# Mobile lower-limb rehabilitation exoskeleton

**Who needs it**
- Hospitals and rehabilitation clinics that teach patients to walk again. Today two or three therapists lift the patient and move the legs by hand.
- The product is a frame on wheels. It lifts a strapped-in patient from sitting to standing, and steps with two powered legs.

**What it must do**
- Take patients up to 120 kg and from 140 to 195 cm tall, in their own shoes, up to 100 mm wide.
- Pick the patient up from an ordinary seat, hip joints about 600 mm above the floor, and bring him to standing within 60 seconds.
- Drive both hips and both knees, at up to 40 steps a minute. Toes must not drag.
- Drop nobody when the power fails. One therapist must then be able to lower the patient.
- Let one therapist refit it to the next patient in ten minutes.

**Limits**
- Rolls through a 900 mm door opening.
- No higher than 1.5 m with the patient seated, so that staff can see over it.
- Mass 105 kg without the patient.
- 36 V battery supply, with an hour of training between charges. No motor may run while it charges.

**Surroundings and rules**
- Indoors, on smooth floors, wiped down daily with disinfectant.
- IEC 60601-1 and IEC 80601-2-78. Moving parts leave 25 mm for a finger, or no gap at all.

**Business**
- 100 a year.
- Mid-priced clinic equipment: cost matters, but safety comes first.
- We have our own sheet-metal, tube, welding, machining and assembly shops. Outside firms supply castings, forgings, mouldings, prints, textiles, coatings, electronics and standard drives.

# The design

## What a 120 kg patient asks of the frame

The patient weighs 1,177 N. I allow 18 kg for the carriage with its backrest, and 37 kg for the pelvic sides and legs. The lift therefore raises 175 kg, or 1.7 kN.

With the shank hanging, the hardest hip load is a raised, level thigh at its longest, 490 mm. A thigh is about 10% of body mass, and a shank with its foot 6%. With the machine's own leg that gives (12 × 0.21 + 7.2 × 0.49 + 5.2 × 0.15 + 5.4 × 0.49) × 9.81 = 93 N·m. A step brings the thigh only about 25° forward, which needs some 40 N·m against its weight.

## Decisions

**1. One column behind the patient.** An overhead frame would stand above a 195 cm patient, whose head is at about 1.5 m even when he sits, and so break the height limit. A column on each side fails at the door: the pelvic sides, set to their widest, already span 782 mm. A 57 mm upright on each side, with 36 mm of rail and block facing the patient, makes 968 mm. One rear column leaves the front open, but the hips hang 459 mm ahead of it.

**2. A base with no bar between the feet.** Two 960 mm side rails of 63.5 × 47.6 × 2.5 tube are joined only under the column. The front wheels carry about 130 kg, so each rail sees 638 N × 0.718 m = 458 N·m, about 60 MPa in S235, in standing; two level thighs add about a sixth. Four twin-wheel casters, rated 100 kg each, have total and directional locks.

**3. A lift that can't run back.** A counterweight for 175 kg would weigh more than the whole product may. I buy a self-locking, push-only actuator: 4 kN, 490 mm stroke, 9 mm/s. It has a safety nut, and a lever that lowers the patient without power.

**4. Guides for the overhang.** The load hangs 544 mm ahead of the actuator's pin: 157 kg × 9.81 × 0.544 = 838 N·m, and about 870 with the carriage, in standing. Two level thighs add 2 × 93 = 186 N·m, which raises the forces and stresses below by about a fifth.
- Four size 20 blocks, 222 mm apart in height, take about 2 kN each. Their rating is well over 10 kN.
- The blocks span 300 mm, and the stroke adds 490, so the rails are 820 long.
- Two 57 × 32 × 2 uprights carry the moment at about 100 MPa, at the rivet-nut hole in the rear wall.
- Welding distorts the mast, so the rail seats are milled afterwards.

**5. Four equal joints.** A linear actuator across a joint loses its lever over the hip's 129° of travel. On a 60 mm crank it would need over 4 kN at the ends. I use a frameless motor and a 160:1 strain wave reducer.
- Torque: 0.64 N·m × 160 × 0.7 = 72 N·m; I rate it at 67, above a step's 40, and the drive allows 110 for short peaks, above the raised thigh's 93.
- Speed: 3,000 / 160 rpm is 112°/s; I allow 104.
- Bearing: the reducer's own crossed roller bearing carries the link.
- Screws: 110 N·m puts about 180 N on each M4 screw, on both bolt circles.
- Brake: 0.8 N·m × 160 = 128 N·m, which holds the peak. It sets when power goes, and a push on the joint's cap frees it by hand.

**6. Legs that change length.** Each link is a milled 6061 plate with a slider in its groove. The groove's sides take the torque; two M8 screws only hold the length. The thigh sets from 370 to 490 mm, and the shank from 331 to 501. The longest leg is 490 + 501 + 92 to the sole = 1,083 mm, and the hips rise to 1,085. The thigh can't go shorter, because its cover (300) and the knee's barrel (67) nearly meet there.

**7. One knob for pelvic width.** A Tr12 × 3 screw with right and left threads moves both sides alike, 55 mm each. Four clamp levers then lock them.

**8. Weight on leg loops.** A seat would stand in the way of a thigh that swings 21° back. Two padded loops hang from straps sewn on at the hip's axis, so their span is the same sitting and standing. Each carries about 590 N; the buckles are rated 15 kN.

**9. Cuffs sized by leverage.** At peak torque the thigh cuff, 217 mm from the hip, pushes with 507 N. The shank cuff, 122 mm from the knee, pushes with 900 N. Hence 4.76 and 6.35 mm shells. I estimate 140 MPa at most, against a yield of 240; this is still to be tested.

**10. No motor at the ankle.** Two more drives would sit at the far end of the swinging legs, and mass is already tight. A tension spring lifts the toes, and pins in slots limit the ankle to 25° down and 15° up.

**11. Power that stops safely.** Three 12 V, 12 Ah lithium iron phosphate blocks sit low, in boxes beside the column. Lead-acid ones cost less, but weigh 2 kg more each. Each block's protection passes 30 A, and 50 A for seconds; the drives take 26 A rated and 49 A at peak. The converter adds about 1 A, which uses up the margin, so the controller must still be made to cap the drives' sum. If the protection trips, the brakes set. The stop button has two break contacts: one cuts the contactor and the brakes' supply, the other the drives' enable inputs. The charger's plug shuts off the 24 V converter, so the contactor opens and the brakes stay set.

**12. Cables that follow every setting.** Each joint has one 9 mm hybrid cable. All four run through a drag chain to the carriage, then along the lower pelvic tubes. A bow behind the backrest gives slack for width, and waves inside the thigh cover give slack for length. The only hoses feed the cushion's two air pads from a hand bulb.

## Making a hundred a year

- **Frame:** sawn tube and laser-cut plate, welded and powder coated. Most parts meet on flat faces.
- **Column, boxes and lids:** 1.2 mm steel sheet, laser-cut and folded.
- **Links, hangers and cuff bridges:** milled from 6061 plate in two set-ups, then hard anodised.
- **Joint housings and shafts:** turned; the shaft's two bearing seats are ground in line.
- **Leg covers:** moulded ABS with 1° draft. The thigh cover has two drilled cable inlets, one of them plugged, so the same piece serves both legs.
- **Sleeve liners and screw bearing:** printed PA12, with no tooling.
- **Harness:** cut and sewn webbing and padding.
- **Bought:** actuator, guides, reducers, motors, brakes, drives, casters, batteries and screen.

## Putting it together, and getting back in

1. Fit casters to the base, and bolt on the mast with six M10 screws.
2. Add rails, blocks and actuator, then the carriage. A driver reaches the upper blocks' screws through 11 mm holes in the beam, before the pelvic sides fill it.
3. Fit the drive plate and drag chain, then the column's shell, its back and the boxes.
4. Build each joint on the bench, then join the links into legs.
5. Slide in the pelvic sides, hang the legs, and add backrest and harness.
6. Zero the encoders and proof-load the lift.

For service, four M4 screws under the lids free the column's back and lay open the drives and controller.

## Check against the brief

- **120 kg:** the lift's force is met by calculation, 1.7 of 4 kN, and so are the base's rails, the guides and the mast's uprights; the rest isn't shown. The pelvic tubes' bending and twist at the widest setting, and the leg loops' stitching, must be worked out, and then the whole frame proof-loaded with its harness.
- **140 to 195 cm:** missed at the short end. A thigh is about 0.245 of height, so 370 mm suits people from about 151 cm. Also, with the pelvis set wider than its narrowest, shanks under 375 mm need insoles of up to 44 mm, because the shank covers must clear the side rails. Will the buyer take 151 cm, or pay for a second pair of shorter thighs, which take longer to change than the ten minutes for a refit?
- **Shoes 100 mm wide:** met, 111 mm of flat floor.
- **Seat to standing:** the time is met at rated speed, but only from a seat without a back, so an ordinary chair or wheelchair is missed. Hips go from 595 to 1,085 mm in 490 / 9 = 54 s. Will the buyer accept a stool instead?
- **40 steps a minute:** speed met by calculation, torque to be tested. The knee turns 44° in 0.75 s, which peaks near 92°/s, against 104.
- **Toes clear:** to be tested.
- **Power failure:** the lift's screw locks itself, and the joints' brakes hold by calculation; hand lowering is to be tested.
- **Refit in ten minutes:** to be tested. The length screws need a hex key.
- **900 mm door:** met, 782 mm at the widest setting with the casters trailing.
- **1.5 m high:** met, 1,361 mm.
- **105 kg:** missed. The estimate is 58 + 18 + 2 × (7.8 + 5.2 + 5.4) = 113 kg. Aluminium for the column's shell and boxes would save about 6 kg, at a higher price. It must be thicker than the steel to be as stiff, and the carriage's ears run only 1.8 mm from the shell's inside, so the fit has to be worked out. The last 2 kg must come out of the frame.
- **36 V:** met, by three 12 V blocks in series.
- **An hour's training:** to be tested; the batteries hold 3 × 12.8 × 12 = 461 Wh.
- **No motion while charging:** designed in, to be tested.
- **Wiping with disinfectant:** to be tested on the coatings and fabrics.
- **25 mm finger gaps:** missed at the knee, the hip, the side rails and the push handles. On the shortest thigh the knee's barrel turns 3 mm from the thigh cover, and the hip's barrel turns about 10 mm below the side cover. Neither gap changes as the barrel turns, but both are below the rule. At the narrowest width the covers of short shanks pass 12 mm from the side rails; at the widest, the link plates of shorter shanks come within 14 mm of them. The push handles clear the column by 25 mm as the lift runs, but the upper pelvic tubes slide 20 mm from the handles while the width knob is turned. On thighs under 397 mm the controller also ends knee flexion early, at 87° on the shortest. The leg covers and the thigh's link plate must be shortened, and the side rails and the pelvic tubes' sleeves moved, until 25 mm stays free at every setting and lean of the leg; that also spares the insoles. A brush must close the gap under the side cover and its post, and the slider's grip, the cuff's place and the length sensors be worked out again.
- **IEC standards:** to be tested.
- **Cost:** not costed.

The model below doesn't have these changes yet. It can't be released until they are made and the buyer has answered both questions.

design.py (build123d, millimetres) builds the pieces and their assembly, and ends with product, the parts list, where each made piece names the folder of its shop programs. Its other words: bodies: what moves as one, the first standing still; joins: how the copies of a body hold; joints: a tree, each at 0 in the pose drawn; stops: copies that meet at the end of a range; couples: gears, screws, belts and cables; rolls: how it runs on the floor; springs: their two ends; cables: drawn only; order: each copy with the way it comes from, and how far; show: about six seconds of the product at work; along: threaded on before the wire is fixed; slings: cloth or cord fast to two bodies; bends: pressed aside as the other moves; carries: the load of its use; yearly: how many are made in a year; spec: the ratings, loads, sizes and flows of such a product; drives: what moves each axis; tools: tool points with their payload. Part 1 of 6:

FILE: design.py
"""Mobile lower-limb rehabilitation exoskeleton: a caster base, a lifting column, a pelvic frame and two powered legs.

x points forward from the rear of the base, y to the patient's left, z up from the floor.
"""
import math

from build123d import *


# ---- stock and standard holes
THIN, PANEL_SHEET, SHEET, THICK_SHEET = 1.21, 1.9, 3.04, 3.42
LIGHT_PLATE, PLATE, HEAVY_PLATE, THICK_PLATE = 4.76, 6.35, 7.94, 9.53
THIN_BEND, BEND, ALLOY_BEND, PLATE_BEND = 1.5, 4, 6, 9    # inside radii
TUBE_WALL, TUBE_CORNER, TUBE_D, SQUARE = 2.5, 4, 25.4, 31.75
CLEAR = {3: 3.4, 4: 4.5, 5: 5.5, 6: 6.6, 8: 9, 10: 11}
PITCH = {3: 0.5, 4: 0.7, 5: 0.8, 6: 1, 8: 1.25, 10: 1.5, 12: 1.75}
TAP_DRILL = {3: 2.5, 4: 3.3, 5: 4.2, 6: 5, 8: 6.8, 10: 8.5, 12: 10.2}
RIVET_NUT_HOLE, CLINCH_HOLE = {4: 6, 5: 7, 6: 9}, {3: 4.2, 4: 5.4, 6: 8.7}
LEAD_IN, PILOT_PLAY, BEARING_GRIP, RUBBER_GRIP = 0.5, 0.04, 0.01, 0.4
SIDES = (-1, 1)                                           # right, left

# ---- base
RAIL_LENGTH, BASE_WIDTH, BASE_TOP, RAIL_W, RAIL_H, CAP_T = 960, 740, 170, 63.5, 47.625, 3
RAIL_Y, BASE_INSIDE, BASE_UNDER = (BASE_WIDTH - RAIL_W) / 2, BASE_WIDTH / 2 - RAIL_W, BASE_TOP - RAIL_H
CASTER_INSET, WHEEL_D, WHEEL_W, WHEEL_GAP, TRAIL, CASTER_D, CASTER_TOP = 27, 100, 20, 34, 42, 48, 106
CASTER_X = (CASTER_INSET, RAIL_LENGTH - CASTER_INSET)
CASTER_HEADING = (140, 157)                               # rear, front
CASTER_BOSS_D, MAST_BOSS_D, BOSS_LENGTH = 22.225, 19.05, RAIL_H - TUBE_WALL
CASTER_BOSS_HOLE, MAST_BOSS_HOLE, BOSS_THREAD, BOSS_DRILLED = 22.5, 19.5, 25, 33
BOSS_SPIGOT, SPIGOT_HOLE = 12, 12.2                       # it is welded into the tube's far wall and dressed flush
MAST_BOLT_Y = (-90, 0, 90)

# ---- column and boxes; heights are above the floor
COLUMN_D, COLUMN_W, COLUMN_TOP, LID_H = 215, 220, 1356, 16
SLOPE_FOOT, SLOPE_HEAD, SLOPE_IN = 1098, 1294, 70
SLOPE_ANGLE = math.degrees(math.atan2(SLOPE_IN, SLOPE_HEAD - SLOPE_FOOT))
SHELL_TOP, SHELL_INSIDE = COLUMN_TOP - LID_H, COLUMN_W / 2 - THIN
SLOT_W, BRUSH_TOP = 68, 1238
BRUSH_FOOT, BRUSH_T, BRUSH_GAP, BRUSH_LAP = 340, 1.2, 1, 9
SHELL_LIP, SHELL_LIP_X, SHELL_LIP_SCREWS = 28, (116, 196), [(x, 90) for x in (128, 184)]
CROSS_X = (RAIL_W / 2, COLUMN_D - RAIL_W / 2)
SHELL_SCREWS = [(x, z) for x in (132, 164) for z in (1252, 1282)]                 # left side
SHELL_SMALL_SCREWS = [(1, 182, 1300), (1, 182, 1318), (-1, 182, 1300)]            # side, x, z
BACK_FLANGE, BACK_FLANGE_Z, BACK_RELIEF, BACK_LIP_X = 22, (182, 1070), 2, 110
BACK_SIDE_SCREW, BACK_TOP_SCREWS = (13, 370), [(102, s * 20) for s in SIDES]      # reached under the three lids
SPACER_Z, CORD_AT, CLIP_AT = 1111, (138, 1277), (52, 1020)
SPACER_D, SPACER_THREAD = 15.875, (13, 18)
HOLDER_AT, HOLDER_W, HOLDER_H, HOLDER_D, HOLDER_SCREWS = (100, 968), 54, 88, 28, (52, 76)
HOLDER_BACK, PENDANT_T, PENDANT_RIM, PENDANT_SINK, ROCKER_AT, ROCKER_SLANT = 104, 18, 5, 0.8, 38, 20
SCREEN_AT, SCREEN_W, SCREEN_H, GLASS_W, GLASS_H, SCREEN_HOLE = 119, 202, 162, 176, 136, (180, 140)
SCREEN_SCREWS = [(x, y) for x in (-95, 95) for y in (-55, 55)]
BUTTON_ROW, KEY_AT, START_AT, USB_AT = 20, -74, -37, 63   # up and across the slope
SMALL_PANEL_HOLE, LARGE_PANEL_HOLE = 16.2, 22.3
LOOM_HOLE_AT, LOOM_HOLE_D, CORD_HOLE_D = (50, 330), 30, 9
BOX_TOP, BOX_GAP = 402, 0.5
BOX_RIM, BOX_INNER = BOX_TOP - LID_H, COLUMN_W / 2 + BOX_GAP
BOX_W, BOX_Y = BASE_INSIDE - BOX_INNER, (BASE_INSIDE + BOX_INNER) / 2
HINGE_W, HINGE_LEAF, HINGE_OUT, HINGE_OPEN, RIVET_HOLE = 52, 1.2, 3, 105, 3.1
HINGE_RIVETS, HINGE_UP, HINGE_DOWN = (-17, 17), 7, 12
BOX_HINGES, COLUMN_HINGES = (-73, 73), (-68, 68)
PULL_L, PULL_W, PULL_SLOT, PULL_SCREWS, BOX_PULL_AT = 86, 22, (60, 14), (-36, 36), (0, -44)
STOP_AT, SOCKET_AT = (56, -41), (-180, 346)               # on the right lid; on the right box's back
PANEL_SCREWS = [(x, z) for x in (20, COLUMN_D - 20) for z in (216, 241)]
FUSE_Y, FUSE_SCREWS, FUSE_DEPTH = 137, (208, 238), 16
BATTERY_L, BATTERY_W, BATTERY_H, BATTERY_X = 151, 98, 95, (57.5, 157.5)
STRAP_W, STRAP_SCREW, STRAP_ARM, STRAP_TAB, STRAP_PLAY = 20, 88, 20, 16, 0.2
BATTERY_PAD = (3, 2)                                      # free and squeezed
BATTERY_POSTS, BATTERY_POST_Y, STRAP_OFFSET = (-25, 25), 10 - BATTERY_L / 2, 3.5  # the strap runs between the posts
BATTERY_POST_W, BATTERY_POST_H = 11, 6
STRAP_X = (BATTERY_X[0] - STRAP_OFFSET, BATTERY_X[1] + STRAP_OFFSET)
POWER_PANEL_Z, CONTACTOR_AT, CONTACTOR_SCREWS = (204, 304), (150, 256), (-38, 38)

# ---- mast and lift
MAST_BACK, UPRIGHT_Y, UPRIGHT_D, UPRIGHT_W, UPRIGHT_WALL = 98, 62, 57.15, 31.75, 2
MAST_FOOT, MAST_TOP = BASE_TOP + HEAVY_PLATE, SHELL_TOP - THIN - SHEET
UPRIGHT_X, MAST_FRONT, MAST_SIDE = MAST_BACK + UPRIGHT_D / 2, MAST_BACK + UPRIGHT_D, UPRIGHT_Y + UPRIGHT_W / 2
GUSSET_L, GUSSET_H, HEAD_FRONT, HEAD_SKIRT = 88, 170, 200, 1238
HEAD_NOTCH_X, HEAD_NOTCH_HALF = MAST_FRONT + 3, 80        # the cutters run out of the rails' seats through this notch
GUIDE_FOOT, GUIDE_LENGTH, GUIDE_W, GUIDE_H, GUIDE_PITCH, GUIDE_SEAT = 510, 820, 20, 17.5, 60, 9   # HGR20 rail
GUIDE_HOLES = range(20, GUIDE_LENGTH, GUIDE_PITCH)
PAD_W, PAD_BAR, PAD_T = 25.4, 7.938, 6                    # the rail's seat: a flat bar, and what is left of it under the rail
BLOCK_W, BLOCK_L, BLOCK_H, BLOCK_THREAD, BLOCK_Z = 44, 77.5, 30, 6, (580, 802)    # HGH20CA block
BLOCK_HOLES = [(y, z) for y in (-16, 16) for z in (-18, 18)]
LIFT_RANGE = [-5, 485]                                    # the hips go from a seat's height to 1085; the longest leg is 1083
GUIDE_X = MAST_FRONT + PAD_T
CARRIAGE_X = GUIDE_X + BLOCK_H
LIFT_X, LOWER_PIN, UPPER_PIN, EYE_W, GEAR_CASE, LIFT_MOTOR, LIFT_TUBE, LIFT_ROD = 130, 135, 812, 26, (57, 123), (-63, 239), 642, 600
LUG_R, LUG_GAP, LUG_HOLE, PIN_ACCESS = 18, EYE_W + 1, 12.5, 22
RELEASE_HALF, RELEASE_SHAFT, RELEASE_AT = 16, 6, (23, GEAR_CASE[1] + 33)
DRIVE_PLATE_Z, DRIVE_PLATE_STEP, DRIVE_PLATE_SCREWS = (380, 1075), 765, [(s * UPRIGHT_Y, z) for s in SIDES for z in (480, 1063)]
DRIVE_FACE = MAST_BACK - PANEL_SHEET
DRIVES_AT, DRIVE_EARS = [(y, z) for y in (-41, 41) for z in (575, 730)], (-64, 64)
DRIVE_SOCKETS, CONVERTER_Z, FUSE_BLOCK_Z, LIFT_DRIVE_Z, UNIT_EARS = (23, 40), 1025, 474, 412, (-41, 41)
FUSE_OUTLETS, FUSE_STUDS, FUSE_ROW, FUSE_BLOCK_H = range(-28, 29, 14), {"+": 26, "-": 10}, 15, 36
LIFT_SOCKETS = {"supply": (-18, 18), "motor": (0, -18), "bus": (2, 18), "upper end": (22, 18), "lower end": (22, -18), "width": (-22, -18)}
DRIVE_SCREWS = [(y, z + e) for y, z in DRIVES_AT for e in DRIVE_EARS] + [(y, z) for z in (CONVERTER_Z, FUSE_BLOCK_Z, LIFT_DRIVE_Z) for y in UNIT_EARS]
CONTROLLER_Z, CONTROLLER_W, CONTROLLER_H, BOARD_T, CONTROLLER_POST = 895, 140, 110, 1.6, 10
CONTROLLER_HOLES = [(x, y) for x in (-40, 40) for y in (-49, 49)]
CONTROLLER_PLUGS = {"supply": (-58, 44), "screen": (0, 44), "start": (24, 44), "pendant": (56, 44), "contactor": (-24, -44), "drives": (0, -44), "stop": (56, -44)}
CHAIN_Y, CHAIN_SIZE, CHAIN_LOOP, CHAIN_PAD, CHAIN_FIXED, EAR_Z = 94, 26, 480, 5, 790, 520
END_SWITCH_X, END_SWITCH_T, END_SWITCH_SCREWS = 124, 22, (131, 143)

# ---- carriage
CARRIAGE_Z, CARRIAGE_HALF, WAIST_HALF, SPINE_HALF, EAR_Y, EAR_TOP = (500, 830), 85, 34, 39, (70, 107), 560
BLOCK_SEAT = 1.5                                          # milled off the plate under the blocks
SPINE_X, CARRIAGE_FRONT = CARRIAGE_X - BLOCK_SEAT, CARRIAGE_X - BLOCK_SEAT + THICK_PLATE
END_SWITCH_Z = (CARRIAGE_Z[0] + LIFT_RANGE[0], EAR_TOP + LIFT_RANGE[1])           # where the ear's edges arrive
RIB_DEPTH, FINGER_GAP = 36, 25
DRIVER_WAY = 11                                           # for the upper blocks' screws, their washers and a straight driver
CHEEK_NECK = SHELL_TOP - FINGER_GAP - LIFT_RANGE[1]
LOOM_Z, LOOM_H, LOOM_WINDOW, LOOM_WAY = 734, 44, 26, 16   # the loom's way is so wide in the carriage plate, and in the post
CHEEK_Z, POST_Z, BACK_X, BACK_Z, BEAM_HALF = (687, 845), (660, 903), 272, (655, 836), 175
HANDLE_X, HANDLE_Y, HANDLE_Z, HANDLE_END, HANDLE_BEND, FOAM_D, FOAM_L = 253, 260, BLOCK_Z[1], 30, 46, 42, 192   # a finger's gap in front of the column
SLEEVE, SLEEVE_Z = 38.1, (690, 820)
SLEEVE_X, SLEEVE_BORE = BACK_X + THICK_SHEET + SLEEVE / 2, SLEEVE - 2 * TUBE_WALL
BEAM_FRONT, BEAM_POST_Y = SLEEVE_X + SLEEVE / 2, BEAM_HALF - SLEEVE / 2
WIDTH_CLAMP_Y, WIDTH_TRAVEL, SLIDE_BLOCK_L, SLIDE_BLOCK_R, SLOT_8 = 30, 55, 24, 1.5, 8.4
LINER_L, LINER_FLANGE, LINER_PLAY, LINER_FLOAT, LINER_STUD = 25, 3, 0.4, 0.5, 38
WIDTH_SCREW_Z, WIDTH_SCREW_D, WIDTH_LEAD, JOURNAL_D, BEARING_W, BEARING_FLANGE = 762, 12, 3, 10, 16, 2   # Tr12 x 3
NUT_L, NUT_BACK, NUT_SCREWS, YOKE_W, KNOB_Y, KNOB_BORE, KNOB_PIN = 24, 11, (-11, 11), 30, BEAM_HALF + BEARING_FLANGE + 0.2, 20, 8
BRACKET_BOLT_Z, BRACKET_Z, BRACKET_HALF = (718, 783), (752, 812), 130
BACKREST_X, BACKREST_FOOT, BACKREST_KINK, BACKREST_L, BACKREST_LEAN, BACKREST_HALF = 380, 640, 818, 312, 6, 150
RISER_Y, RISER_BOLT_Z = 100, (763, 801)
BACKREST_SCREWS = [(s * RISER_Y, z) for s in SIDES for z in RISER_BOLT_Z]
CUSHION_FOOT, CUSHION_HALF = 752, 158
WEBBING, PADDING, TAIL_W, TAIL_OUT = 3, 4, 38, 50         # every strap ends in a 38 mm tail, drawn so far past its buckle's middle
BUCKLE_HALF, BUCKLE_BASE, BUCKLE_GRIP = 20, 3.6, 2.8
FOLD_OUT, FOLD_RISE, FOLD_BEND = 30, 14, 4                # a long tail turns back over its buckle, and is kept by hook tape
CHEST_AT, CHEST_H, CHEST_HALF, CHEST_DEPTH = 122, 100, 166, 305
WAIST_Z, WAIST_BELT_HALF, WAIST_FRONT, HANGER_X = (595, 748), 187, 700, 560
WAIST_LAP_Z, HANGER_ANGLE, HANGER_LOW, HANGER_BUCKLE = 688, 55, 560, 110
LOOP_AT, LOOP_L, LOOP_ANGLE, RISER_ANGLE, RISER_BUCKLE = (606, 440), 150, 14, 40, 170
LOOP_INNER, LOOP_H, LOOP_TAB, LOOP_NECK_Z = 40.5, 190, 225, 145
HIP_STRAP_ANGLE, HIP_STRAP_BOLT, HIP_STRAP_LAP = 97, 100, 1.5 * TAIL_W            # from the hip's axis
BULB_AT, BULB_H, HOSE_D, HOSE_X, HOSE_Y, HOSE_IN, FORK_Z = (408, 0, 226), 144, 8, (402, 418), 4.5, 12, (399, 429)

# ---- pelvic sides
PELVIC_Y, PELVIC_BEND, PELVIC_WALL, PELVIC_START = 310, 75, 4, WIDTH_CLAMP_Y + SLIDE_BLOCK_L / 2
PELVIC_X, SLIDE_X = SLEEVE_X, BEAM_FRONT - TUBE_WALL - SQUARE / 2                 # the clamp levers draw the slide blocks against the sleeves' front walls
WRAP_H, WRAP_WALL, WRAP_START, TIE_Y, TIE_X = 42, 1.5, 196, 204, (440, 537)
WRAP_W, WRAP_DROP = TUBE_D - 0.2 + 2 * WRAP_WALL, WRAP_H / 2 - WRAP_WALL - TUBE_D / 2
JOINT_Y = 222                                             # the reducers' output faces
SIDE_X, SIDE_Z, SIDE_POST_D, SIDE_POST_W, SIDE_POST_WALL = 620, (675, 850), 50.8, 101.6, 3
SIDE_POST_Y = JOINT_Y + HEAVY_PLATE + SIDE_POST_W / 2
SIDE_OUT, SIDE_BACK, SIDE_FRONT = SIDE_POST_Y + SIDE_POST_W / 2, SIDE_X - SIDE_POST_D / 2, SIDE_X + SIDE_POST_D / 2
SIDE_COVER_X, SIDE_COVER_DEPTH, SIDE_COVER_LIP, SIDE_COVER_SCREWS = (586, 735), 70, 12, (729, 764, 799)
RETURN_LIP, RETURN_FOOT = 9, 715                          # the front return keeps a finger's gap from the raised thigh
HANGER_BOLTS, HANGER_BOLT_Z = [(x, z) for x in (-11, 11) for z in (-50, 50)], 762
ARM_Z, ARM_START, ARM_X, ARM_TOP, ARM_BEND, ARM_SLEEVE_END = SIDE_Z[1] - SQUARE / 2, 680, 883, 1045, 55, 741
ARM_HOLES, ARM_WAY_D, FERRULE_D = [727 + 26 * k for k in range(4)], 26, SQUARE + 5
ARM_PLATE_X, ARM_PAD_X, ARM_PAD_Y, ARM_PAD_SCREWS = (568, 705), (541, 772), 292, (580, 690)
ARM_SCREW_Y, GRIP_D, GRIP_L = 277, 31, 118

# ---- legs. In a joint's own frame z points outward from the output face, and x along the link below.
HIP_X, HIP_Z, THIGH, SHANK, THIGH_DROP, SHANK_LEAN = 674, 600, 407, 455, 6.5, 5
THIGH_RANGE, SHANK_RANGE = (370, 490), (331, 501)
HIP_FLEXION, KNEE_FLEXION, ANKLE_FLEXION, OVERRUN = (-21, 108), (-2, 112), (-25, 15), 1
# Each range is that of the joint alone; the controller keeps the feet off the floor, the boxes and the column.
# Sensors tell it both thighs' and shanks' lengths and the pelvic width; it moves nothing while a reading is missing or drifts.
# It ends the knee's flexion where the two covers are a finger's gap apart: at 87 degrees on the shortest thigh, at 112 from 397 on.
# Unless the width is at its narrowest, it keeps the shank covers a finger's gap above the side rails, which ends the lift early on shanks under 375.
HIP_NOW, KNEE_NOW = 90 - THIGH_DROP, 90 - THIGH_DROP - SHANK_LEAN
KNEE_X, KNEE_Z = HIP_X + THIGH * math.cos(math.radians(THIGH_DROP)), HIP_Z - THIGH * math.sin(math.radians(THIGH_DROP))
ANKLE_X, ANKLE_Z = KNEE_X + SHANK * math.sin(math.radians(SHANK_LEAN)), KNEE_Z - SHANK * math.cos(math.radians(SHANK_LEAN))
BARREL_R, BARREL_TOP, COVER_HALF, COVER_TOP, COVER_RIM, COVER_WALL, DRAFT, SHUT_OFF = 67, 112, 47, 73, 1, 2.5, 1, 5
BARREL_EDGE, COVER_EDGE, COVER_BLEND, RECESS_R, RECESS_DEPTH = 5, 6, 10, (36, 40), 4
THIGH_COVER_L, SHANK_COVER_L, CABLE_IN, CABLE_HOLE, CABLE_OUT, CAP_HOLE = 300, 272, 90, 25, (32, 40), 63.5
HIP_INLET, KNEE_INLET, OUTLET_W, JOINT_CABLE = 120, 180, 13, 9                    # the hip's inlet is turned down, to stay clear of the side post in standing
LINK_R, LINK_HALF, LINK_L, LINK_Z, LINK_BORE, LIP_Y = 62, 44, 300, (0.5, 15.5), 88, 39.5
COVER_POST, COVER_BOSS_D, INSERT_D, INSERT_L = 45, 7, 4, 6
COVER_BOSS_Z = LINK_Z[1] + COVER_POST
GROOVE_HALF, GROOVE_FLOOR, LINK_POCKET, POCKET_FLOOR = 35, 3.5, (63, 247, 30, 8), 7.5
SENSOR_W, SENSOR_T, LENGTH_SENSOR_X, WIDTH_SENSOR_Y = 16, 4, (65, 245), (-92, -22)
MARKER_D, MARKER_T, MARKER_IN, MARKER_SEAT, MARKER_SUNK = 6, 3, 8, 6.1, 0.3               # the sensors' magnets
CLAMP_X, COVER_SCREW_X, THIGH_CUFF_X, SHANK_CUFF_X, CUFF_SCREW_X = (255, 290), (70, 170), 217, 122, (-20, 20)
OUTPUT_R, OUTPUT_BACK, SPIGOT_H, SLIDER_PLAY, SLIDER_STEP = 60, -11, 2.5, 0.1, 75
THIGH_TAIL, SHANK_TAIL = 66, 24                           # of a slider, beyond its slot
TICK_PITCH, TICK_L, TICK_W, TICK_DEPTH = 10, (6, 12), 1.2, 0.3                    # the length scales
SLOT_RECESS, SLOT_SEAT, OUTPUT_CBORE, OUTPUT_SEAT = 17, -4.4, 8, -6
STOP_R, STOP_PIN_D, STOP_SLOT, STOP_FLOOR, STOP_ANGLE = 51, 6, 7, -6, 55
BOOT_HALF, BOOT_X = 52, (-25, 26)
PIVOT_D, PIVOT_HEAD, PIVOT_HEAD_T, PIVOT_SEAT, PIVOT_PLAY = 20, 50, 6, 1.5, 0.1
BUSH_D, BUSH_L, BUSH_FLANGE, BUSH_GRIP = 24, 3, 2.2, 0.08
ANKLE_STOP_R, ANKLE_PIN_D, ANKLE_PIN_L = 40, 10, 22
TOE_SPRING_D, TOE_WIRE, TOE_COILS, TOE_FREE, TOE_HOOK, TOE_SPRING_Z, TOE_POST, TOE_EYE = 12, 1.8, 44, 90, (5.8, 3.6), -17.5, (-165, 27), (38, 32)
GUARD_R, GUARD_TOP, GUARD_NOTCH, GUARD_Y, GUARD_POST, GUARD_SCREWS, GUARD_PAD = 48, -174, -35, (6, 40), 18, [(-65, 14), (-150, 14)], 5
BRIDGE_HALF, BRIDGE_BACK, CUFF_H, CUFF_BEND, CUFF_WING, CUFF_DEPTH = 30, -18.5, 64, 28, -70, -154
THIGH_CUFF, SHANK_CUFF = (-98, 86, LIGHT_PLATE), (-78, 118, PLATE)                # back, front, thickness
BAND_NECK, BAND_WAY, HEAD_ROOM = 30, (31, PADDING + 0.2), 9
THIGH_STRAP_X, THIGH_STRAP_W, SHIN_PAD = 142, 85, 50
SOLE, FOOT_X, FOOT_W, FOOT_OUT, FOOT_BEND = -92, (-67, 161), 144, -13.5, 10       # the floor between the bends takes a shoe 110 wide
INSTEP_AT, INSTEP_W, INSTEP_L, HEEL_AT, HEEL_L, HEEL_ANGLE, STRAP_RIVETS = (90, -62), 60, 120, (-21, -52), 126, 130, (-10, 10)
INSTEP_BUCKLE, HEEL_BUCKLE, FOOT_TAIL_OUT, INSTEP_TONGUE, FOOT_STRAP_BEND = 68, 80, 36, 25, 24   # the buckles sit so far from the rivets

# ---- joint drive: size 25 hat-type strain wave reducer and a 76 mm frameless motor
RATIO, REDUCER_D, REDUCER_Z, OUTPUT_D, OUTPUT_BORE, HAT_BORE = 160, 110, (13.5, 37), 86, 62, 60
REDUCER_CIRCLE, OUTPUT_CIRCLE, OUTPUT_THREAD, WAVE_Z = 51, 38.5, 8, (6, 20)
FLANGE_TOP, HOUSING_D, HOUSING_TOP, NOSE_D, NOSE_Z, PILOT_Z = 44, 90, 70, 40, 24, 34
STATOR_D, STATOR_BORE, STATOR_Z, MOTOR_FLOOR, ROTOR_Z = 76, 46, (47, 62), 42, (45, 64)
SEAL_D, SEAL_W, FRONT_BEARING, FRONT_BEARING_Z, REAR_BEARING, REAR_BEARING_Z = 28, 4, (20, 32, 7), 31, (17, 26, 5), 68
CAP_Z, CAP_CIRCLE, BRAKE_CIRCLE, POST_CIRCLE, LEAD_HOLE = (67, 76), 41.5, 23.5, 33, 9
SHAFT_Z, SHAFT_BORE, WAVE_SEAT, COLLAR_D, ROTOR_SEAT, BRAKE_SEAT, RING_SEAT = (3.5, 93.5), 7, 17, 23, 19, 15, 12
CLIP_GROOVE, KEY_W, KEY_L, KEY_DEPTH, KEY_Z = (16.2, 1.1), 5, 10, 3, (13, 83)      # DIN 471 ring, DIN 6885 keys
BORE_GROOVE, BORE_CLIP_Z = (33.7, 1.3), FRONT_BEARING_Z + FRONT_BEARING[2]        # DIN 472 groove
RELEASE_GAP = 0.3                                         # between the brake's lever and the joint cap
BRAKE_D, BRAKE_Z, RELEASE_ANGLE, MAGNET_Z, ENCODER_POST, ENCODER_D = 56, (76, 88), 22, 90.5, 20, 76
ROD_D, ROD_PLUG, ROD_PLUG_L, ROD_SEAL_D, ROD_SEAL_W, ROD_SEAL_Z = 5, 4, 10, 9, 2, 4
ENCODER_Z, PLUG_X, PLUG_Y, PLUG_ANGLE, LEAD_CIRCLE = CAP_Z[1] + ENCODER_POST, (-54, -42), (-10, 1), 202.5, 32

ADD, CUT, KEEP = Mode.ADD, Mode.SUBTRACT, Mode.INTERSECT
X, Y, Z = Vector(1, 0, 0), Vector(0, 1, 0), Vector(0, 0, 1)


# ---------------------------------------------------------------- features

def polar(r, angle):
    return r * math.cos(math.radians(angle)), r * math.sin(math.radians(angle))


def ring(r, count, first=0):
    return [polar(r, first + 360 * k / count) for k in range(count)]


REDUCER_HOLES, OUTPUT_HOLES = ring(REDUCER_CIRCLE, 12, 15), ring(OUTPUT_CIRCLE, 16)             # SHF-25: all M4
CAP_HOLES, BRAKE_HOLES, POST_HOLES = ring(CAP_CIRCLE, 4, 45), ring(BRAKE_CIRCLE, 3, 60), ring(POST_CIRCLE, 3)
PLUG_HOLE = polar(CAP_CIRCLE, PLUG_ANGLE)
STOP_HOLES = [polar(STOP_R, s * STOP_ANGLE) for s in SIDES]
GUARD_HOLES = [(x, -s * y) for s in SIDES for x, y in GUARD_SCREWS]
ANKLE_PINS, TOE_POSTS = [(0, s * ANKLE_STOP_R) for s in SIDES], [(TOE_POST[0], -s * TOE_POST[1]) for s in SIDES]
COVER_HOLES = [(x, s * LIP_Y) for x in COVER_SCREW_X for s in SIDES]
CUFF_HOLES = [(x, s * LIP_Y) for x in CUFF_SCREW_X for s in SIDES]
SLOPE = Plane((0, 0, SLOPE_FOOT), -Y, (-math.cos(math.radians(SLOPE_ANGLE)), 0, math.sin(math.radians(SLOPE_ANGLE))))


def place(origin, axis=Z, along=None):
    """A place whose z points along axis, and its x along the other direction."""
    return Location(Plane(origin, along or (Y if abs(Vector(axis).X) > 0.9 else X), axis))


def block(x0, x1, y0, y1, z0, z1, mode=ADD):
    with Locations(((x0 + x1) / 2, (y0 + y1) / 2, (z0 + z1) / 2)):
        Box(abs(x1 - x0), abs(y1 - y0), abs(z1 - z0), mode=mode)


def disc(d, z0, z1, spots=((0, 0),), mode=ADD):
    with Locations(*[(x, y, (z0 + z1) / 2) for x, y in spots]):
        Cylinder(d / 2, abs(z1 - z0), mode=mode)


def holes(d, z0, z1, spots=((0, 0),)):
    disc(d, z0, z1, spots, CUT)


def pegs(d, starts, way, length, mode=ADD):
    with Locations(*[place(p, way) for p in starts]):
        Cylinder(d / 2, length, align=(Align.CENTER, Align.CENTER, Align.MIN), mode=mode)


def cross_holes(d, starts, way, depth):
    pegs(d, starts, way, depth, CUT)


def outline(corners, plane=Plane.XY):
    """A sketch through corners (u, v), or (u, v, radius) where one is rounded."""
    with BuildSketch(plane) as sketch:
        Polygon(*[c[:2] for c in corners], align=None)
        for u, v, radius in (c for c in corners if len(c) > 2):
            fillet(sketch.vertices().sort_by_distance((u, v, 0))[0], radius)
    return sketch.sketch


def panel(u0, u1, v0, v1, radius, plane=Plane.XY):
    return outline([(u0, v0, radius), (u1, v0, radius), (u1, v1, radius), (u0, v1, radius)], plane)


def strip(path, t, radius, plane=Plane.XY):
    """The edge of a bent sheet: its middle line runs through path; a corner may name its own inside radius."""
    ways = [(Vector(b[:2]) - Vector(a[:2])).normalized() for a, b in zip(path, path[1:])]
    faces = {1: [], -1: []}
    for k, corner in enumerate(path):
        before, after = ways[max(k - 1, 0)], ways[min(k, len(ways) - 1)]
        mitre = Z.cross(before + after) / (1 + before.dot(after)) * t / 2
        inside = corner[2] if len(corner) > 2 else radius
        for side, points in faces.items():
            p = Vector(corner[:2]) + mitre * side
            points.append((p.X, p.Y) if k in (0, len(path) - 1) else (p.X, p.Y, inside + t * (before.cross(after).Z * side < 0)))
    return outline(faces[1] + faces[-1][::-1], plane)


def turned(profile):
    """Half the section of a round piece, from (diameter, z) corners."""
    return outline([(c[0] / 2, *c[1:]) for c in profile], Plane.XZ)


def box_section(w, h, wall, plane=Plane.XY):
    with BuildSketch(plane) as sketch:
        RectangleRounded(w, h, TUBE_CORNER)
        RectangleRounded(w - 2 * wall, h - 2 * wall, TUBE_CORNER - wall, mode=CUT)
    return sketch.sketch


def slot(a, b, width, plane=Plane.XY):
    with BuildSketch(plane) as sketch:
        SlotCenterPoint(((a[0] + b[0]) / 2, (a[1] + b[1]) / 2), b, width)
    return sketch.sketch


def arc_slot(r, angles, width, plane=Plane.XY):
    with BuildSketch(plane) as sketch:
        SlotArc(Edge.make_three_point_arc(*[polar(r, a) for a in (angles[0], sum(angles) / 2, angles[1])]), width)
    return sketch.sketch


def hexagon(across_flats, z):
    with BuildSketch(Plane.XY.offset(z)) as sketch:
        RegularPolygon(across_flats / 2, 6, major_radius=False)
    return sketch.sketch


def level(z):
    return Plane.XY.offset(z)


def side_plane(y):
    """The upright plane at y, with x and z as its axes."""
    return Plane.XZ.offset(-y)


def bent_tube(d, wall, first, second, radius, height=0):
    """A tube, round or so high, that comes along +y to a corner at the origin, and leaves along +x."""
    with BuildPart() as tube:
        with BuildLine() as path:
            FilletPolyline((0, -first), (0, 0), (second, 0), radius=radius)
        with BuildSketch(side_plane(-first)):
            for inset, mode in ((0, ADD), (wall, CUT)):
                SlotOverall(height - 2 * inset, d - 2 * inset, 90, mode=mode) if height else Circle(d / 2 - inset, mode=mode)
        sweep(path=path.wire())
    return tube.part


# ---------------------------------------------------------------- base

def make_side_rail():
    with BuildPart() as part:
        extrude(box_section(RAIL_W, RAIL_H, TUBE_WALL, Plane.YZ), RAIL_LENGTH, X)
        holes(CASTER_BOSS_HOLE, -RAIL_H, 0, [(x, 0) for x in CASTER_X])
        holes(SPIGOT_HOLE, 0, RAIL_H, [(x, 0) for x in CASTER_X])
    return part.part


BOX_NUTS = [(STRAP_X[0] - CROSS_X[0], s * BOX_Y + e * STRAP_SCREW) for s in SIDES for e in SIDES]


def make_cross_member():
    with BuildPart() as part:
        extrude(box_section(RAIL_W, RAIL_H, TUBE_WALL, Plane.XZ), BASE_INSIDE, both=True)
        holes(MAST_BOSS_HOLE, 0, RAIL_H, [(0, y) for y in MAST_BOLT_Y])
        holes(SPIGOT_HOLE, -RAIL_H, 0, [(0, y) for y in MAST_BOLT_Y])
        holes(RIVET_NUT_HOLE[5], 0, RAIL_H, BOX_NUTS)
    return part.part


def blind_thread(d, length, drilled, mouth=0, way=1):
    """Corners of a tapped hole with its drill's point, from the axis to the mouth."""
    core = TAP_DRILL[d]
    point = core / 2 / math.tan(math.radians(59))
    return [(v, mouth + way * z) for v, z in ((0, drilled + point), (core, drilled), (core, length), (d, length), (d, 0))]


def boss_end(d):
    return [(d, BOSS_LENGTH - 1), (d - 2, BOSS_LENGTH), (BOSS_SPIGOT, BOSS_LENGTH), (BOSS_SPIGOT, RAIL_H - 0.3), (BOSS_SPIGOT - 0.6, RAIL_H)]


def weld_boss(d, thread):
    with BuildPart() as part:
        revolve(turned([*blind_thread(thread, BOSS_THREAD, BOSS_DRILLED), (d - 2, 0), (d, 1), *boss_end(d), (0, RAIL_H)]), Axis.Z)
    return part.part


def make_caster_boss():
    return weld_boss(CASTER_BOSS_D, 12)


def make_mast_boss():
    return weld_boss(MAST_BOSS_D, 10)


def make_rail_cap():
    w, h = RAIL_W / 2, RAIL_H / 2
    with BuildPart() as part:
        extrude(panel(-w, w, -h, h, TUBE_CORNER), CAP_T, Z)
        chamfer(part.edges().group_by(Axis.Z)[-1], 1)
        extrude(panel(TUBE_WALL - w, w - TUBE_WALL, TUBE_WALL - h, h - TUBE_WALL, 2), 12, -Z)
        extrude(panel(5 - w, w - 5, 5 - h, h - 5, 2), 12, -Z, mode=CUT)
    return part.part


def make_caster_stem():
    with BuildPart() as part:
        revolve(turned([(0, 60), (24, 60), (24, 66), (16, 66), (16, CASTER_TOP), (CASTER_D, CASTER_TOP), (CASTER_D, BASE_UNDER - 7), (0, BASE_UNDER - 7)]), Axis.Z)
        extrude(hexagon(36, BASE_UNDER - 7), 7, Z)
        disc(12, BASE_UNDER, BASE_UNDER + 20)             # M12 stem
    return part.part


def make_caster_fork():
    hub, half = (TRAIL, 0, WHEEL_D / 2), WHEEL_GAP / 2
    with BuildPart() as part:
        revolve(turned([(0, 22), (CASTER_D, 22, 20), (CASTER_D, CASTER_TOP - 0.1), (0, CASTER_TOP - 0.1)]), Axis.Z)
        block(0, TRAIL, 1 - half, half - 1, 22, WHEEL_D - 3)
        pegs(WHEEL_D - 6, [(TRAIL, 1 - half, hub[2])], Y, WHEEL_GAP - 2)
        for s in SIDES:
            cross_holes(WHEEL_D + 3, [(TRAIL, s * (half - 0.1), hub[2])], Y * s, WHEEL_W)
        cross_holes(10.1, [(TRAIL, -half, hub[2])], Y, WHEEL_GAP)
        holes(16.1, 60, CASTER_TOP)
        holes(24.2, 59.9, 66.1)
    return part.part


def make_caster_wheel():
    inner, outer = WHEEL_GAP / 2, WHEEL_GAP / 2 + WHEEL_W
    half = [(10, inner), (WHEEL_D, inner, 3), (WHEEL_D, outer - 2, 4), (WHEEL_D - 10, outer - 2), (WHEEL_D - 10, outer - 4), (WHEEL_D - 13, outer - 4), (WHEEL_D - 13, outer - 1), (40, outer + 1), (0, outer + 1)]
    with BuildPart() as part:
        revolve(turned(half + [(c[0], -c[1], *c[2:]) for c in half[::-1]]), Axis.Z)
    return part.part


def caster_pedal(side):
    """One of the two pedals that curve down the caster's back; the origin is on the axle."""
    r = WHEEL_D / 2
    with BuildPart() as part:
        with BuildSketch(side_plane(side * 0.5)):
            Circle(r + 7)
            Circle(r - 3, mode=CUT)
            Polygon((0, 0), polar(2 * r, -6), polar(2 * r, 72), align=None, mode=KEEP)
        extrude(amount=13, dir=Y * side)
        extrude(outline([(r + 1, side * 0.5), (r + 22, side * 0.5), (r + 20, side * 22, 14), (r + 9, side * 34, 3), (r + 1, side * 34)], level(-7)), 6, Z)
        extrude(outline([(17, r + 2), (30, r - 3), (33, r + 16, 3), (25, r + 18, 3)], side_plane(side * 0.5)), 13, Y * side)   # the tab that lets it go
    return part.part


def make_lock_pedal():
    return caster_pedal(1)


def make_release_pedal():
    return caster_pedal(-1)


# ---------------------------------------------------------------- mast and lift

def make_mast_foot():
    with BuildPart() as part:
        extrude(panel(2, COLUMN_D - 2, 1 - SHELL_INSIDE, SHELL_INSIDE - 1, 6), HEAVY_PLATE, Z)
        holes(CLEAR[10], 0, HEAVY_PLATE, [(x, y) for x in CROSS_X for y in MAST_BOLT_Y])
        holes(10, 0, HEAVY_PLATE, [(UPRIGHT_X, s * UPRIGHT_Y) for s in SIDES])    # vents under the uprights
        extrude(panel(50, 96, -48, 48, 8), HEAVY_PLATE, Z, mode=CUT)
        extrude(panel(LIFT_X - LUG_R, LIFT_X + LUG_R, -LUG_GAP / 2, LUG_GAP / 2, 3), HEAVY_PLATE, Z, mode=CUT)   # the actuator's eye hangs through
    return part.part


def upright(side):
    """The origin is on the mast's foot."""
    up = lambda z: z - MAST_FOOT
    with BuildPart() as part:
        extrude(box_section(UPRIGHT_D, UPRIGHT_W, UPRIGHT_WALL), up(MAST_TOP), Z)
        cross_holes(CLEAR[5], [(0, 0, up(GUIDE_FOOT + z)) for z in GUIDE_HOLES], X, UPRIGHT_D)
        cross_holes(RIVET_NUT_HOLE[5], [(0, 0, up(z)) for y, z in DRIVE_PLATE_SCREWS if y > 0], -X, UPRIGHT_D)
        if side > 0:                                      # the actuator's upper bolt goes in from the left
            cross_holes(PIN_ACCESS, [(LIFT_X - UPRIGHT_X, -UPRIGHT_W, up(UPPER_PIN))], Y, 2 * UPRIGHT_W)
        else:
            cross_holes(RIVET_NUT_HOLE[4], [(x - UPRIGHT_X, 0, up(z)) for x in END_SWITCH_SCREWS for z in END_SWITCH_Z], -Y, UPRIGHT_W)
    return part.part


def make_right_upright():
    return upright(-1)


def make_left_upright():
    return upright(1)


def make_rail_pad():
    """It is welded on an upright's front; then both pads get their seat and datum shoulder in one set-up."""
    with BuildPart() as part:
        block(0, PAD_BAR, -PAD_W / 2, PAD_W / 2, 0, GUIDE_LENGTH)
        block(PAD_T, PAD_BAR, -GUIDE_W / 2, PAD_W / 2, 0, GUIDE_LENGTH, CUT)
        cross_holes(5, [(0, 0, z) for z in GUIDE_HOLES], X, PAD_T)
    return part.part


def make_gusset():
    with BuildPart() as part:
        extrude(outline([(-8, 0), (0, 8), (0, GUSSET_H), (-10, GUSSET_H), (-GUSSET_L, 10), (-GUSSET_L, 0)], Plane.XZ), LIGHT_PLATE / 2, both=True)
    return part.part


HEAD_SCREWS = BACK_TOP_SCREWS + [(x, s * y) for s in SIDES for x, y in SHELL_LIP_SCREWS]


def make_mast_head():
    """The origin is at the height of the uprights' tops. Its front is open over both rail pads."""
    y, down = SHELL_INSIDE - SHEET / 2, lambda z: z - MAST_TOP
    with BuildPart() as part:
        extrude(strip([(-y, down(HEAD_SKIRT)), (-y, SHEET / 2), (y, SHEET / 2), (y, down(HEAD_SKIRT))], SHEET, BEND, Plane.YZ.offset(MAST_BACK - 6)), HEAD_FRONT - MAST_BACK + 6, X)
        cross_holes(CLINCH_HOLE[6], [(x, 0, down(z)) for x, z in SHELL_SCREWS], Y, COLUMN_W)
        for side, x, z in SHELL_SMALL_SCREWS:
            cross_holes(CLINCH_HOLE[4], [(x, 0, down(z))], Y * side, COLUMN_W)
        holes(CLINCH_HOLE[4], 0, SHEET, HEAD_SCREWS)
        extrude(panel(CORD_AT[0] - 12, CORD_AT[0] + 12, down(HEAD_SKIRT) - 20, down(CORD_AT[1]) + 14, 10, Plane.XZ), COLUMN_W, -Y, mode=CUT)
        extrude(panel(HEAD_NOTCH_X, HEAD_FRONT + 20, -HEAD_NOTCH_HALF, HEAD_NOTCH_HALF, 6), SHEET, Z, mode=CUT)
    return part.part


SPACER_L = SHELL_INSIDE - MAST_SIDE
SPACER_END = [(SPACER_D, SPACER_L - 1), (SPACER_D - 2, SPACER_L)]


def make_shell_spacer():
    with BuildPart() as part:
        revolve(turned([*blind_thread(6, *SPACER_THREAD), (SPACER_D - 2 * LEAD_IN, 0), (SPACER_D, LEAD_IN), *SPACER_END, (0, SPACER_L)]), Axis.Z)
    return part.part


def make_lift_lug():
    with BuildPart() as part:
        with BuildSketch():
            Circle(LUG_R)
            Rectangle(BASE_TOP - LOWER_PIN, 2 * LUG_R, align=(Align.MIN, Align.CENTER))
            Circle(LUG_HOLE / 2, mode=CUT)
        extrude(amount=PLATE / 2, both=True)
    return part.part


def rail_section(play):
    w, h = GUIDE_W / 2 + play, GUIDE_H + play
    half = [(0, w), (6, w), (9, w - 2.5), (11, w - 2.5), (13.5, w), (h, w)]
    return outline(half + [(x, -y) for x, y in half[::-1]])


def make_guide_rail():
    with BuildPart() as part:
        extrude(rail_section(0), GUIDE_LENGTH, Z)
        cross_holes(6, [(0, 0, z) for z in GUIDE_HOLES], X, GUIDE_H)
        cross_holes(9.5, [(GUIDE_SEAT, 0, z) for z in GUIDE_HOLES], X, GUIDE_H)
    return part.part


def make_guide_block():
    with BuildPart() as part:
        block(4.6, BLOCK_H, -BLOCK_W / 2, BLOCK_W / 2, -25, 25)
        block(4.6, BLOCK_H - 1, 1 - BLOCK_W / 2, BLOCK_W / 2 - 1, -BLOCK_L / 2, BLOCK_L / 2)
        extrude(rail_section(0.04), BLOCK_L, both=True, mode=CUT)
        cross_holes(5, [(BLOCK_H, y, z) for y, z in BLOCK_HOLES], -X, BLOCK_THREAD)
    return part.part


def release_square():
    """The shaft of the lowering brake."""
    (x, z), half = RELEASE_AT, RELEASE_SHAFT / 2
    return panel(x - half, x + half, z - half, z + half, 0.5, Plane.XZ)


def make_actuator_case():
    """The origin is on the lower pin; gear case and motor lie behind the tube."""
    (z0, z1), (motor_x, motor_top) = GEAR_CASE, LIFT_MOTOR
    with BuildPart() as part:
        extrude(panel(-14, 14, -14, z0 + 10, 8, Plane.XZ), EYE_W / 2, both=True)
        extrude(panel(-96, 30, -37, 37, 22, level(z0)), z1 - z0, Z)
        disc(60, z1, motor_top, [(motor_x, 0)])
        fillet(part.edges().group_by(Axis.Z)[-1], 8)
        disc(44, z1, LIFT_TUBE - 20)
        disc(50, LIFT_TUBE - 20, LIFT_TUBE)
        block(0, 30, -RELEASE_HALF, RELEASE_HALF, z1, z1 + 50)                    # the housing of its lowering brake
        extrude(release_square(), RELEASE_HALF + 4, both=True)
        holes(28.1, z0 + 10, LIFT_TUBE)
        cross_holes(LUG_HOLE, [(0, -EYE_W, 0)], Y, 2 * EYE_W)
    return part.part


def make_lowering_lever():
    """Pulled up through the foot of the column's slot, it lets the load down on a brake, without power."""
    z = GEAR_CASE[1]
    with BuildPart() as part:
        extrude(outline([(16, z + 22, 6), (42, z + 22, 6), (50, z + 46, 10), (80, z + 46, 2), (80, z + 52, 2), (42, z + 52, 8), (30, z + 44), (16, z + 44, 6)], Plane.XZ), RELEASE_HALF + 4, both=True)
        block(0, 34, -RELEASE_HALF, RELEASE_HALF, z, z + 60, CUT)
        extrude(release_square(), RELEASE_HALF + 4, both=True, mode=CUT)
    return part.part


def make_actuator_rod():
    """The origin is on the upper pin."""
    with BuildPart() as part:
        disc(28, -LIFT_ROD, -22)
        extrude(panel(-13, 13, -26, 14, 6, Plane.XZ), EYE_W / 2, both=True)
        cross_holes(LUG_HOLE, [(0, -EYE_W, 0)], Y, 2 * EYE_W)
    return part.part


def make_end_switch():
    """Inductive; it looks forward at the ear of the carriage plate."""
    with BuildPart() as part:
        block(END_SWITCH_X - UPRIGHT_X, 26, -END_SWITCH_T, 0, -9, 9)
        block(26, CARRIAGE_X - UPRIGHT_X - 2, -END_SWITCH_T, 9 - END_SWITCH_T, -9, 9)
        cross_holes(CLEAR[4], [(x - UPRIGHT_X, 0, 0) for x in END_SWITCH_SCREWS], -Y, END_SWITCH_T)
    return part.part


CHAIN_X = (DRIVE_FACE - CHAIN_PAD - CHAIN_SIZE / 2, CARRIAGE_X - CHAIN_PAD - CHAIN_SIZE / 2)
CHAIN_R, CHAIN_SCREWS, CHAIN_END, CHAIN_BEAD = (CHAIN_X[1] - CHAIN_X[0]) / 2, (-9, 9), 16, 0.5


def make_drag_chain():
    """The origin is the middle of its loop."""
    half, tops = CHAIN_SIZE / 2, (CHAIN_FIXED - CHAIN_END - CHAIN_LOOP, EAR_Z - CHAIN_END - CHAIN_LOOP)
    with BuildPart() as part:
        with BuildLine(Plane.XZ) as path:
            Line((-CHAIN_R, tops[0]), (-CHAIN_R, 0))
            ThreePointArc((-CHAIN_R, 0), (0, -CHAIN_R), (CHAIN_R, 0))
            Line((CHAIN_R, 0), (CHAIN_R, tops[1]))
        with BuildSketch(level(tops[0])):
            with Locations((-CHAIN_R, 0)):
                Rectangle(CHAIN_SIZE, CHAIN_SIZE)
                Rectangle(CHAIN_SIZE - 4, CHAIN_SIZE - 4, mode=CUT)
        sweep(path=path.wire())
        for x, top in zip((-CHAIN_R, CHAIN_R), tops):
            for z in range(10, top - 25, 25):             # the gaps between the links' cross bars
                block(x - half, x + half, 2 - half, half - 2, z, z + 14, CUT)
            for s in SIDES:                               # the brackets' beads catch here
                block(x + s * (half - CHAIN_BEAD), x + s * half, -half, half, top - 8, top - 6, CUT)
    return part.part


def make_chain_bracket():
    half = CHAIN_SIZE / 2
    with BuildPart() as part:
        block(-half - 1.5, half + CHAIN_PAD, -half, half, -CHAIN_END, CHAIN_END)
        for s in SIDES:
            block(s * half, s * (half + 1.5), -half, half, -CHAIN_END - 8, -CHAIN_END)
            block(s * (half - CHAIN_BEAD), s * half, -half, half, -CHAIN_END - 8, -CHAIN_END - 6)
        block(2 - half, half - 2, 2 - half, half - 2, -CHAIN_END, CHAIN_END, CUT)
        cross_holes(4, [(half + CHAIN_PAD, 0, z) for z in CHAIN_SCREWS], -X, CHAIN_PAD + 2)
    return part.part

# ---------------------------------------------------------------- electrics

def make_drive_plate():
    """Flat, with the product's y and z as its x and y."""
    z0, z1 = DRIVE_PLATE_Z
    with BuildPart() as part:
        extrude(outline([(-79, z0, 5), (79, z0, 5), (79, DRIVE_PLATE_STEP, 3), (EAR_Y[1], DRIVE_PLATE_STEP, 5), (EAR_Y[1], CHAIN_FIXED + 25, 5), (79, CHAIN_FIXED + 25, 3), (79, z1, 5), (-79, z1, 5)]), PANEL_SHEET, Z)
        holes(CLEAR[5], 0, PANEL_SHEET, DRIVE_PLATE_SCREWS)
        holes(CLINCH_HOLE[4], 0, PANEL_SHEET, DRIVE_SCREWS)
        holes(CLEAR[4], 0, PANEL_SHEET, [(CHAIN_Y, CHAIN_FIXED + z) for z in CHAIN_SCREWS])
        holes(CLINCH_HOLE[3], 0, PANEL_SHEET, [(y, CONTROLLER_Z + z) for y, z in CONTROLLER_HOLES])
    return part.part


def make_servo_drive():
    with BuildPart() as part:
        block(-37, 37, -70, 70, 0, 2)
        extrude(panel(-37, 37, -57, 57, 3, level(2)), 30, Z)
        for x in range(-28, 8, 7):                        # cooling fins
            block(x, x + 4, -57, 57, 22, 32, CUT)
        for y0, y1 in ((-52, -16), (-10, 18), (24, 52)):  # keyed sockets: supply, joint, CAN
            block(DRIVE_SOCKETS[0] - 7, DRIVE_SOCKETS[0] + 7, y0, y1, 32, DRIVE_SOCKETS[1])
        holes(CLEAR[4], 0, 2, [(0, y) for y in DRIVE_EARS])
    return part.part


def make_converter():
    with BuildPart() as part:
        block(-48, 48, -12, 12, 0, 2)
        extrude(panel(-35, 35, -30, 30, 4), 30, Z)
        for x in range(-28, 28, 8):
            block(x, x + 4, -30, 30, 22, 30, CUT)
        holes(CLEAR[4], 0, 2, [(x, 0) for x in UNIT_EARS])
    return part.part


def make_lift_drive():
    with BuildPart() as part:
        block(-48, 48, -12, 12, 0, 2)
        extrude(panel(-35, 35, -30, 30, 4), 24, Z)
        for x, y in LIFT_SOCKETS.values():                # keyed sockets
            block(x - 8, x + 8, y - 6, y + 6, 24, 30)
        holes(CLEAR[4], 0, 2, [(x, 0) for x in UNIT_EARS])
    return part.part


def make_fuse_block():
    """The supply comes to its two studs; each drive has a fuse and a two-pole outlet of its own."""
    with BuildPart() as part:
        block(-48, 48, -12, 12, 0, 2)
        extrude(panel(-35, 35, -24, 24, 4), 24, Z)
        for x in FUSE_OUTLETS:
            block(x - 6, x + 6, FUSE_ROW - 6, FUSE_ROW + 6, 24, FUSE_BLOCK_H)
            block(x - 3, x + 3, -7, 6, 24, 31)            # blade fuses
        disc(12, 24, FUSE_BLOCK_H, [(x, -FUSE_ROW) for x in FUSE_STUDS.values()])   # M5 studs under their caps
        holes(CLEAR[4], 0, 2, [(x, 0) for x in UNIT_EARS])
    return part.part


def position_sensor(x0, x1):
    """A strip that reads where a magnet stands along it."""
    with BuildPart() as part:
        extrude(panel(x0, x1, -SENSOR_W / 2, SENSOR_W / 2, 3), SENSOR_T, Z)
    return part.part


def make_length_sensor():
    return position_sensor(*LENGTH_SENSOR_X)


def make_width_sensor():
    return position_sensor(*WIDTH_SENSOR_Y)


def make_sensor_magnet():
    with BuildPart() as part:
        disc(MARKER_D, -MARKER_T, 0)
    return part.part


def make_controller_board():
    with BuildPart() as part:
        extrude(panel(-CONTROLLER_W / 2, CONTROLLER_W / 2, -CONTROLLER_H / 2, CONTROLLER_H / 2, 3), BOARD_T, Z)
        holes(3.2, 0, BOARD_T, CONTROLLER_HOLES)
    return part.part


def make_battery():
    with BuildPart() as part:
        extrude(panel(-BATTERY_W / 2, BATTERY_W / 2, -BATTERY_L / 2, BATTERY_L / 2, 4), BATTERY_H, Z)
        fillet(part.edges().group_by(Axis.Z)[-1], 2)
        with Locations(*[(x, BATTERY_POST_Y, BATTERY_H + BATTERY_POST_H / 2) for x in BATTERY_POSTS]):
            Box(BATTERY_POST_W, BATTERY_POST_W, BATTERY_POST_H)                   # M5 terminals, each drawn as one with its screw and ring lug
    return part.part


def make_terminal_boot():
    inner, outer = (BATTERY_POST_W - RUBBER_GRIP / 2) / 2, BATTERY_POST_W / 2 + 2
    with BuildPart() as part:
        extrude(panel(-outer, outer, -outer, outer, 2), 10, Z)
        block(-inner, inner, -inner, inner, 0, 10, CUT)
    return part.part


def make_battery_strap():
    """A hoop over the battery's length, and an arm that hooks over both its sides."""
    y, low, high = BATTERY_L / 2 + STRAP_PLAY + THIN / 2, THIN / 2, BATTERY_H + BATTERY_PAD[1] + THIN / 2
    x0, x1 = (STRAP_OFFSET + s * (BATTERY_W / 2 + STRAP_PLAY + THIN / 2) for s in SIDES)
    with BuildPart() as part:
        extrude(strip([(x0, high - STRAP_TAB), (x0, high), (x1, high), (x1, high - STRAP_TAB)], THIN, THIN_BEND, side_plane(STRAP_ARM)), STRAP_W / 2, both=True)
        extrude(strip([(-STRAP_SCREW - 7, low), (-y, low), (-y, high), (y, high), (y, low), (STRAP_SCREW + 7, low)], THIN, THIN_BEND, Plane.YZ), STRAP_W / 2, both=True)
        holes(CLEAR[5], 0, THIN, [(0, s * STRAP_SCREW) for s in SIDES])
    return part.part


def make_battery_pad():
    with BuildPart() as part:
        block(-10, 10, -50, 50, -BATTERY_PAD[0], 0)
    return part.part


def make_power_panel():
    """Flat, with the product's x and z as its x and y."""
    with BuildPart() as part:
        extrude(panel(10, COLUMN_D - 10, *POWER_PANEL_Z, 5), LIGHT_PLATE, Z)
        holes(4, 0, LIGHT_PLATE, PANEL_SCREWS + [(CONTACTOR_AT[0], CONTACTOR_AT[1] + z) for z in CONTACTOR_SCREWS])
        extrude(panel(40, 110, POWER_PANEL_Z[0] + 15, POWER_PANEL_Z[1] - 15, 8), LIGHT_PLATE, Z, mode=CUT)
    return part.part


def make_contactor():
    with BuildPart() as part:
        extrude(panel(-14, 14, -45, 45, 8), 4, Z)
        disc(54, 0, 52)
        disc(8, 52, 66, [(-13, 0), (13, 0)])              # main terminals
        holes(CLEAR[4], 0, 4, [(0, y) for y in CONTACTOR_SCREWS])
    return part.part


def make_fuse_holder():
    half = (FUSE_SCREWS[1] - FUSE_SCREWS[0]) / 2
    with BuildPart() as part:
        extrude(panel(-14, 14, -half - 10, 135, 3), 5.5, Z)
        extrude(panel(-14, 14, 65, 135, 3), FUSE_DEPTH, Z)                       # the fuses lie above the battery
        holes(3, 0, 5.5, [(0, -half), (0, half)])
    return part.part
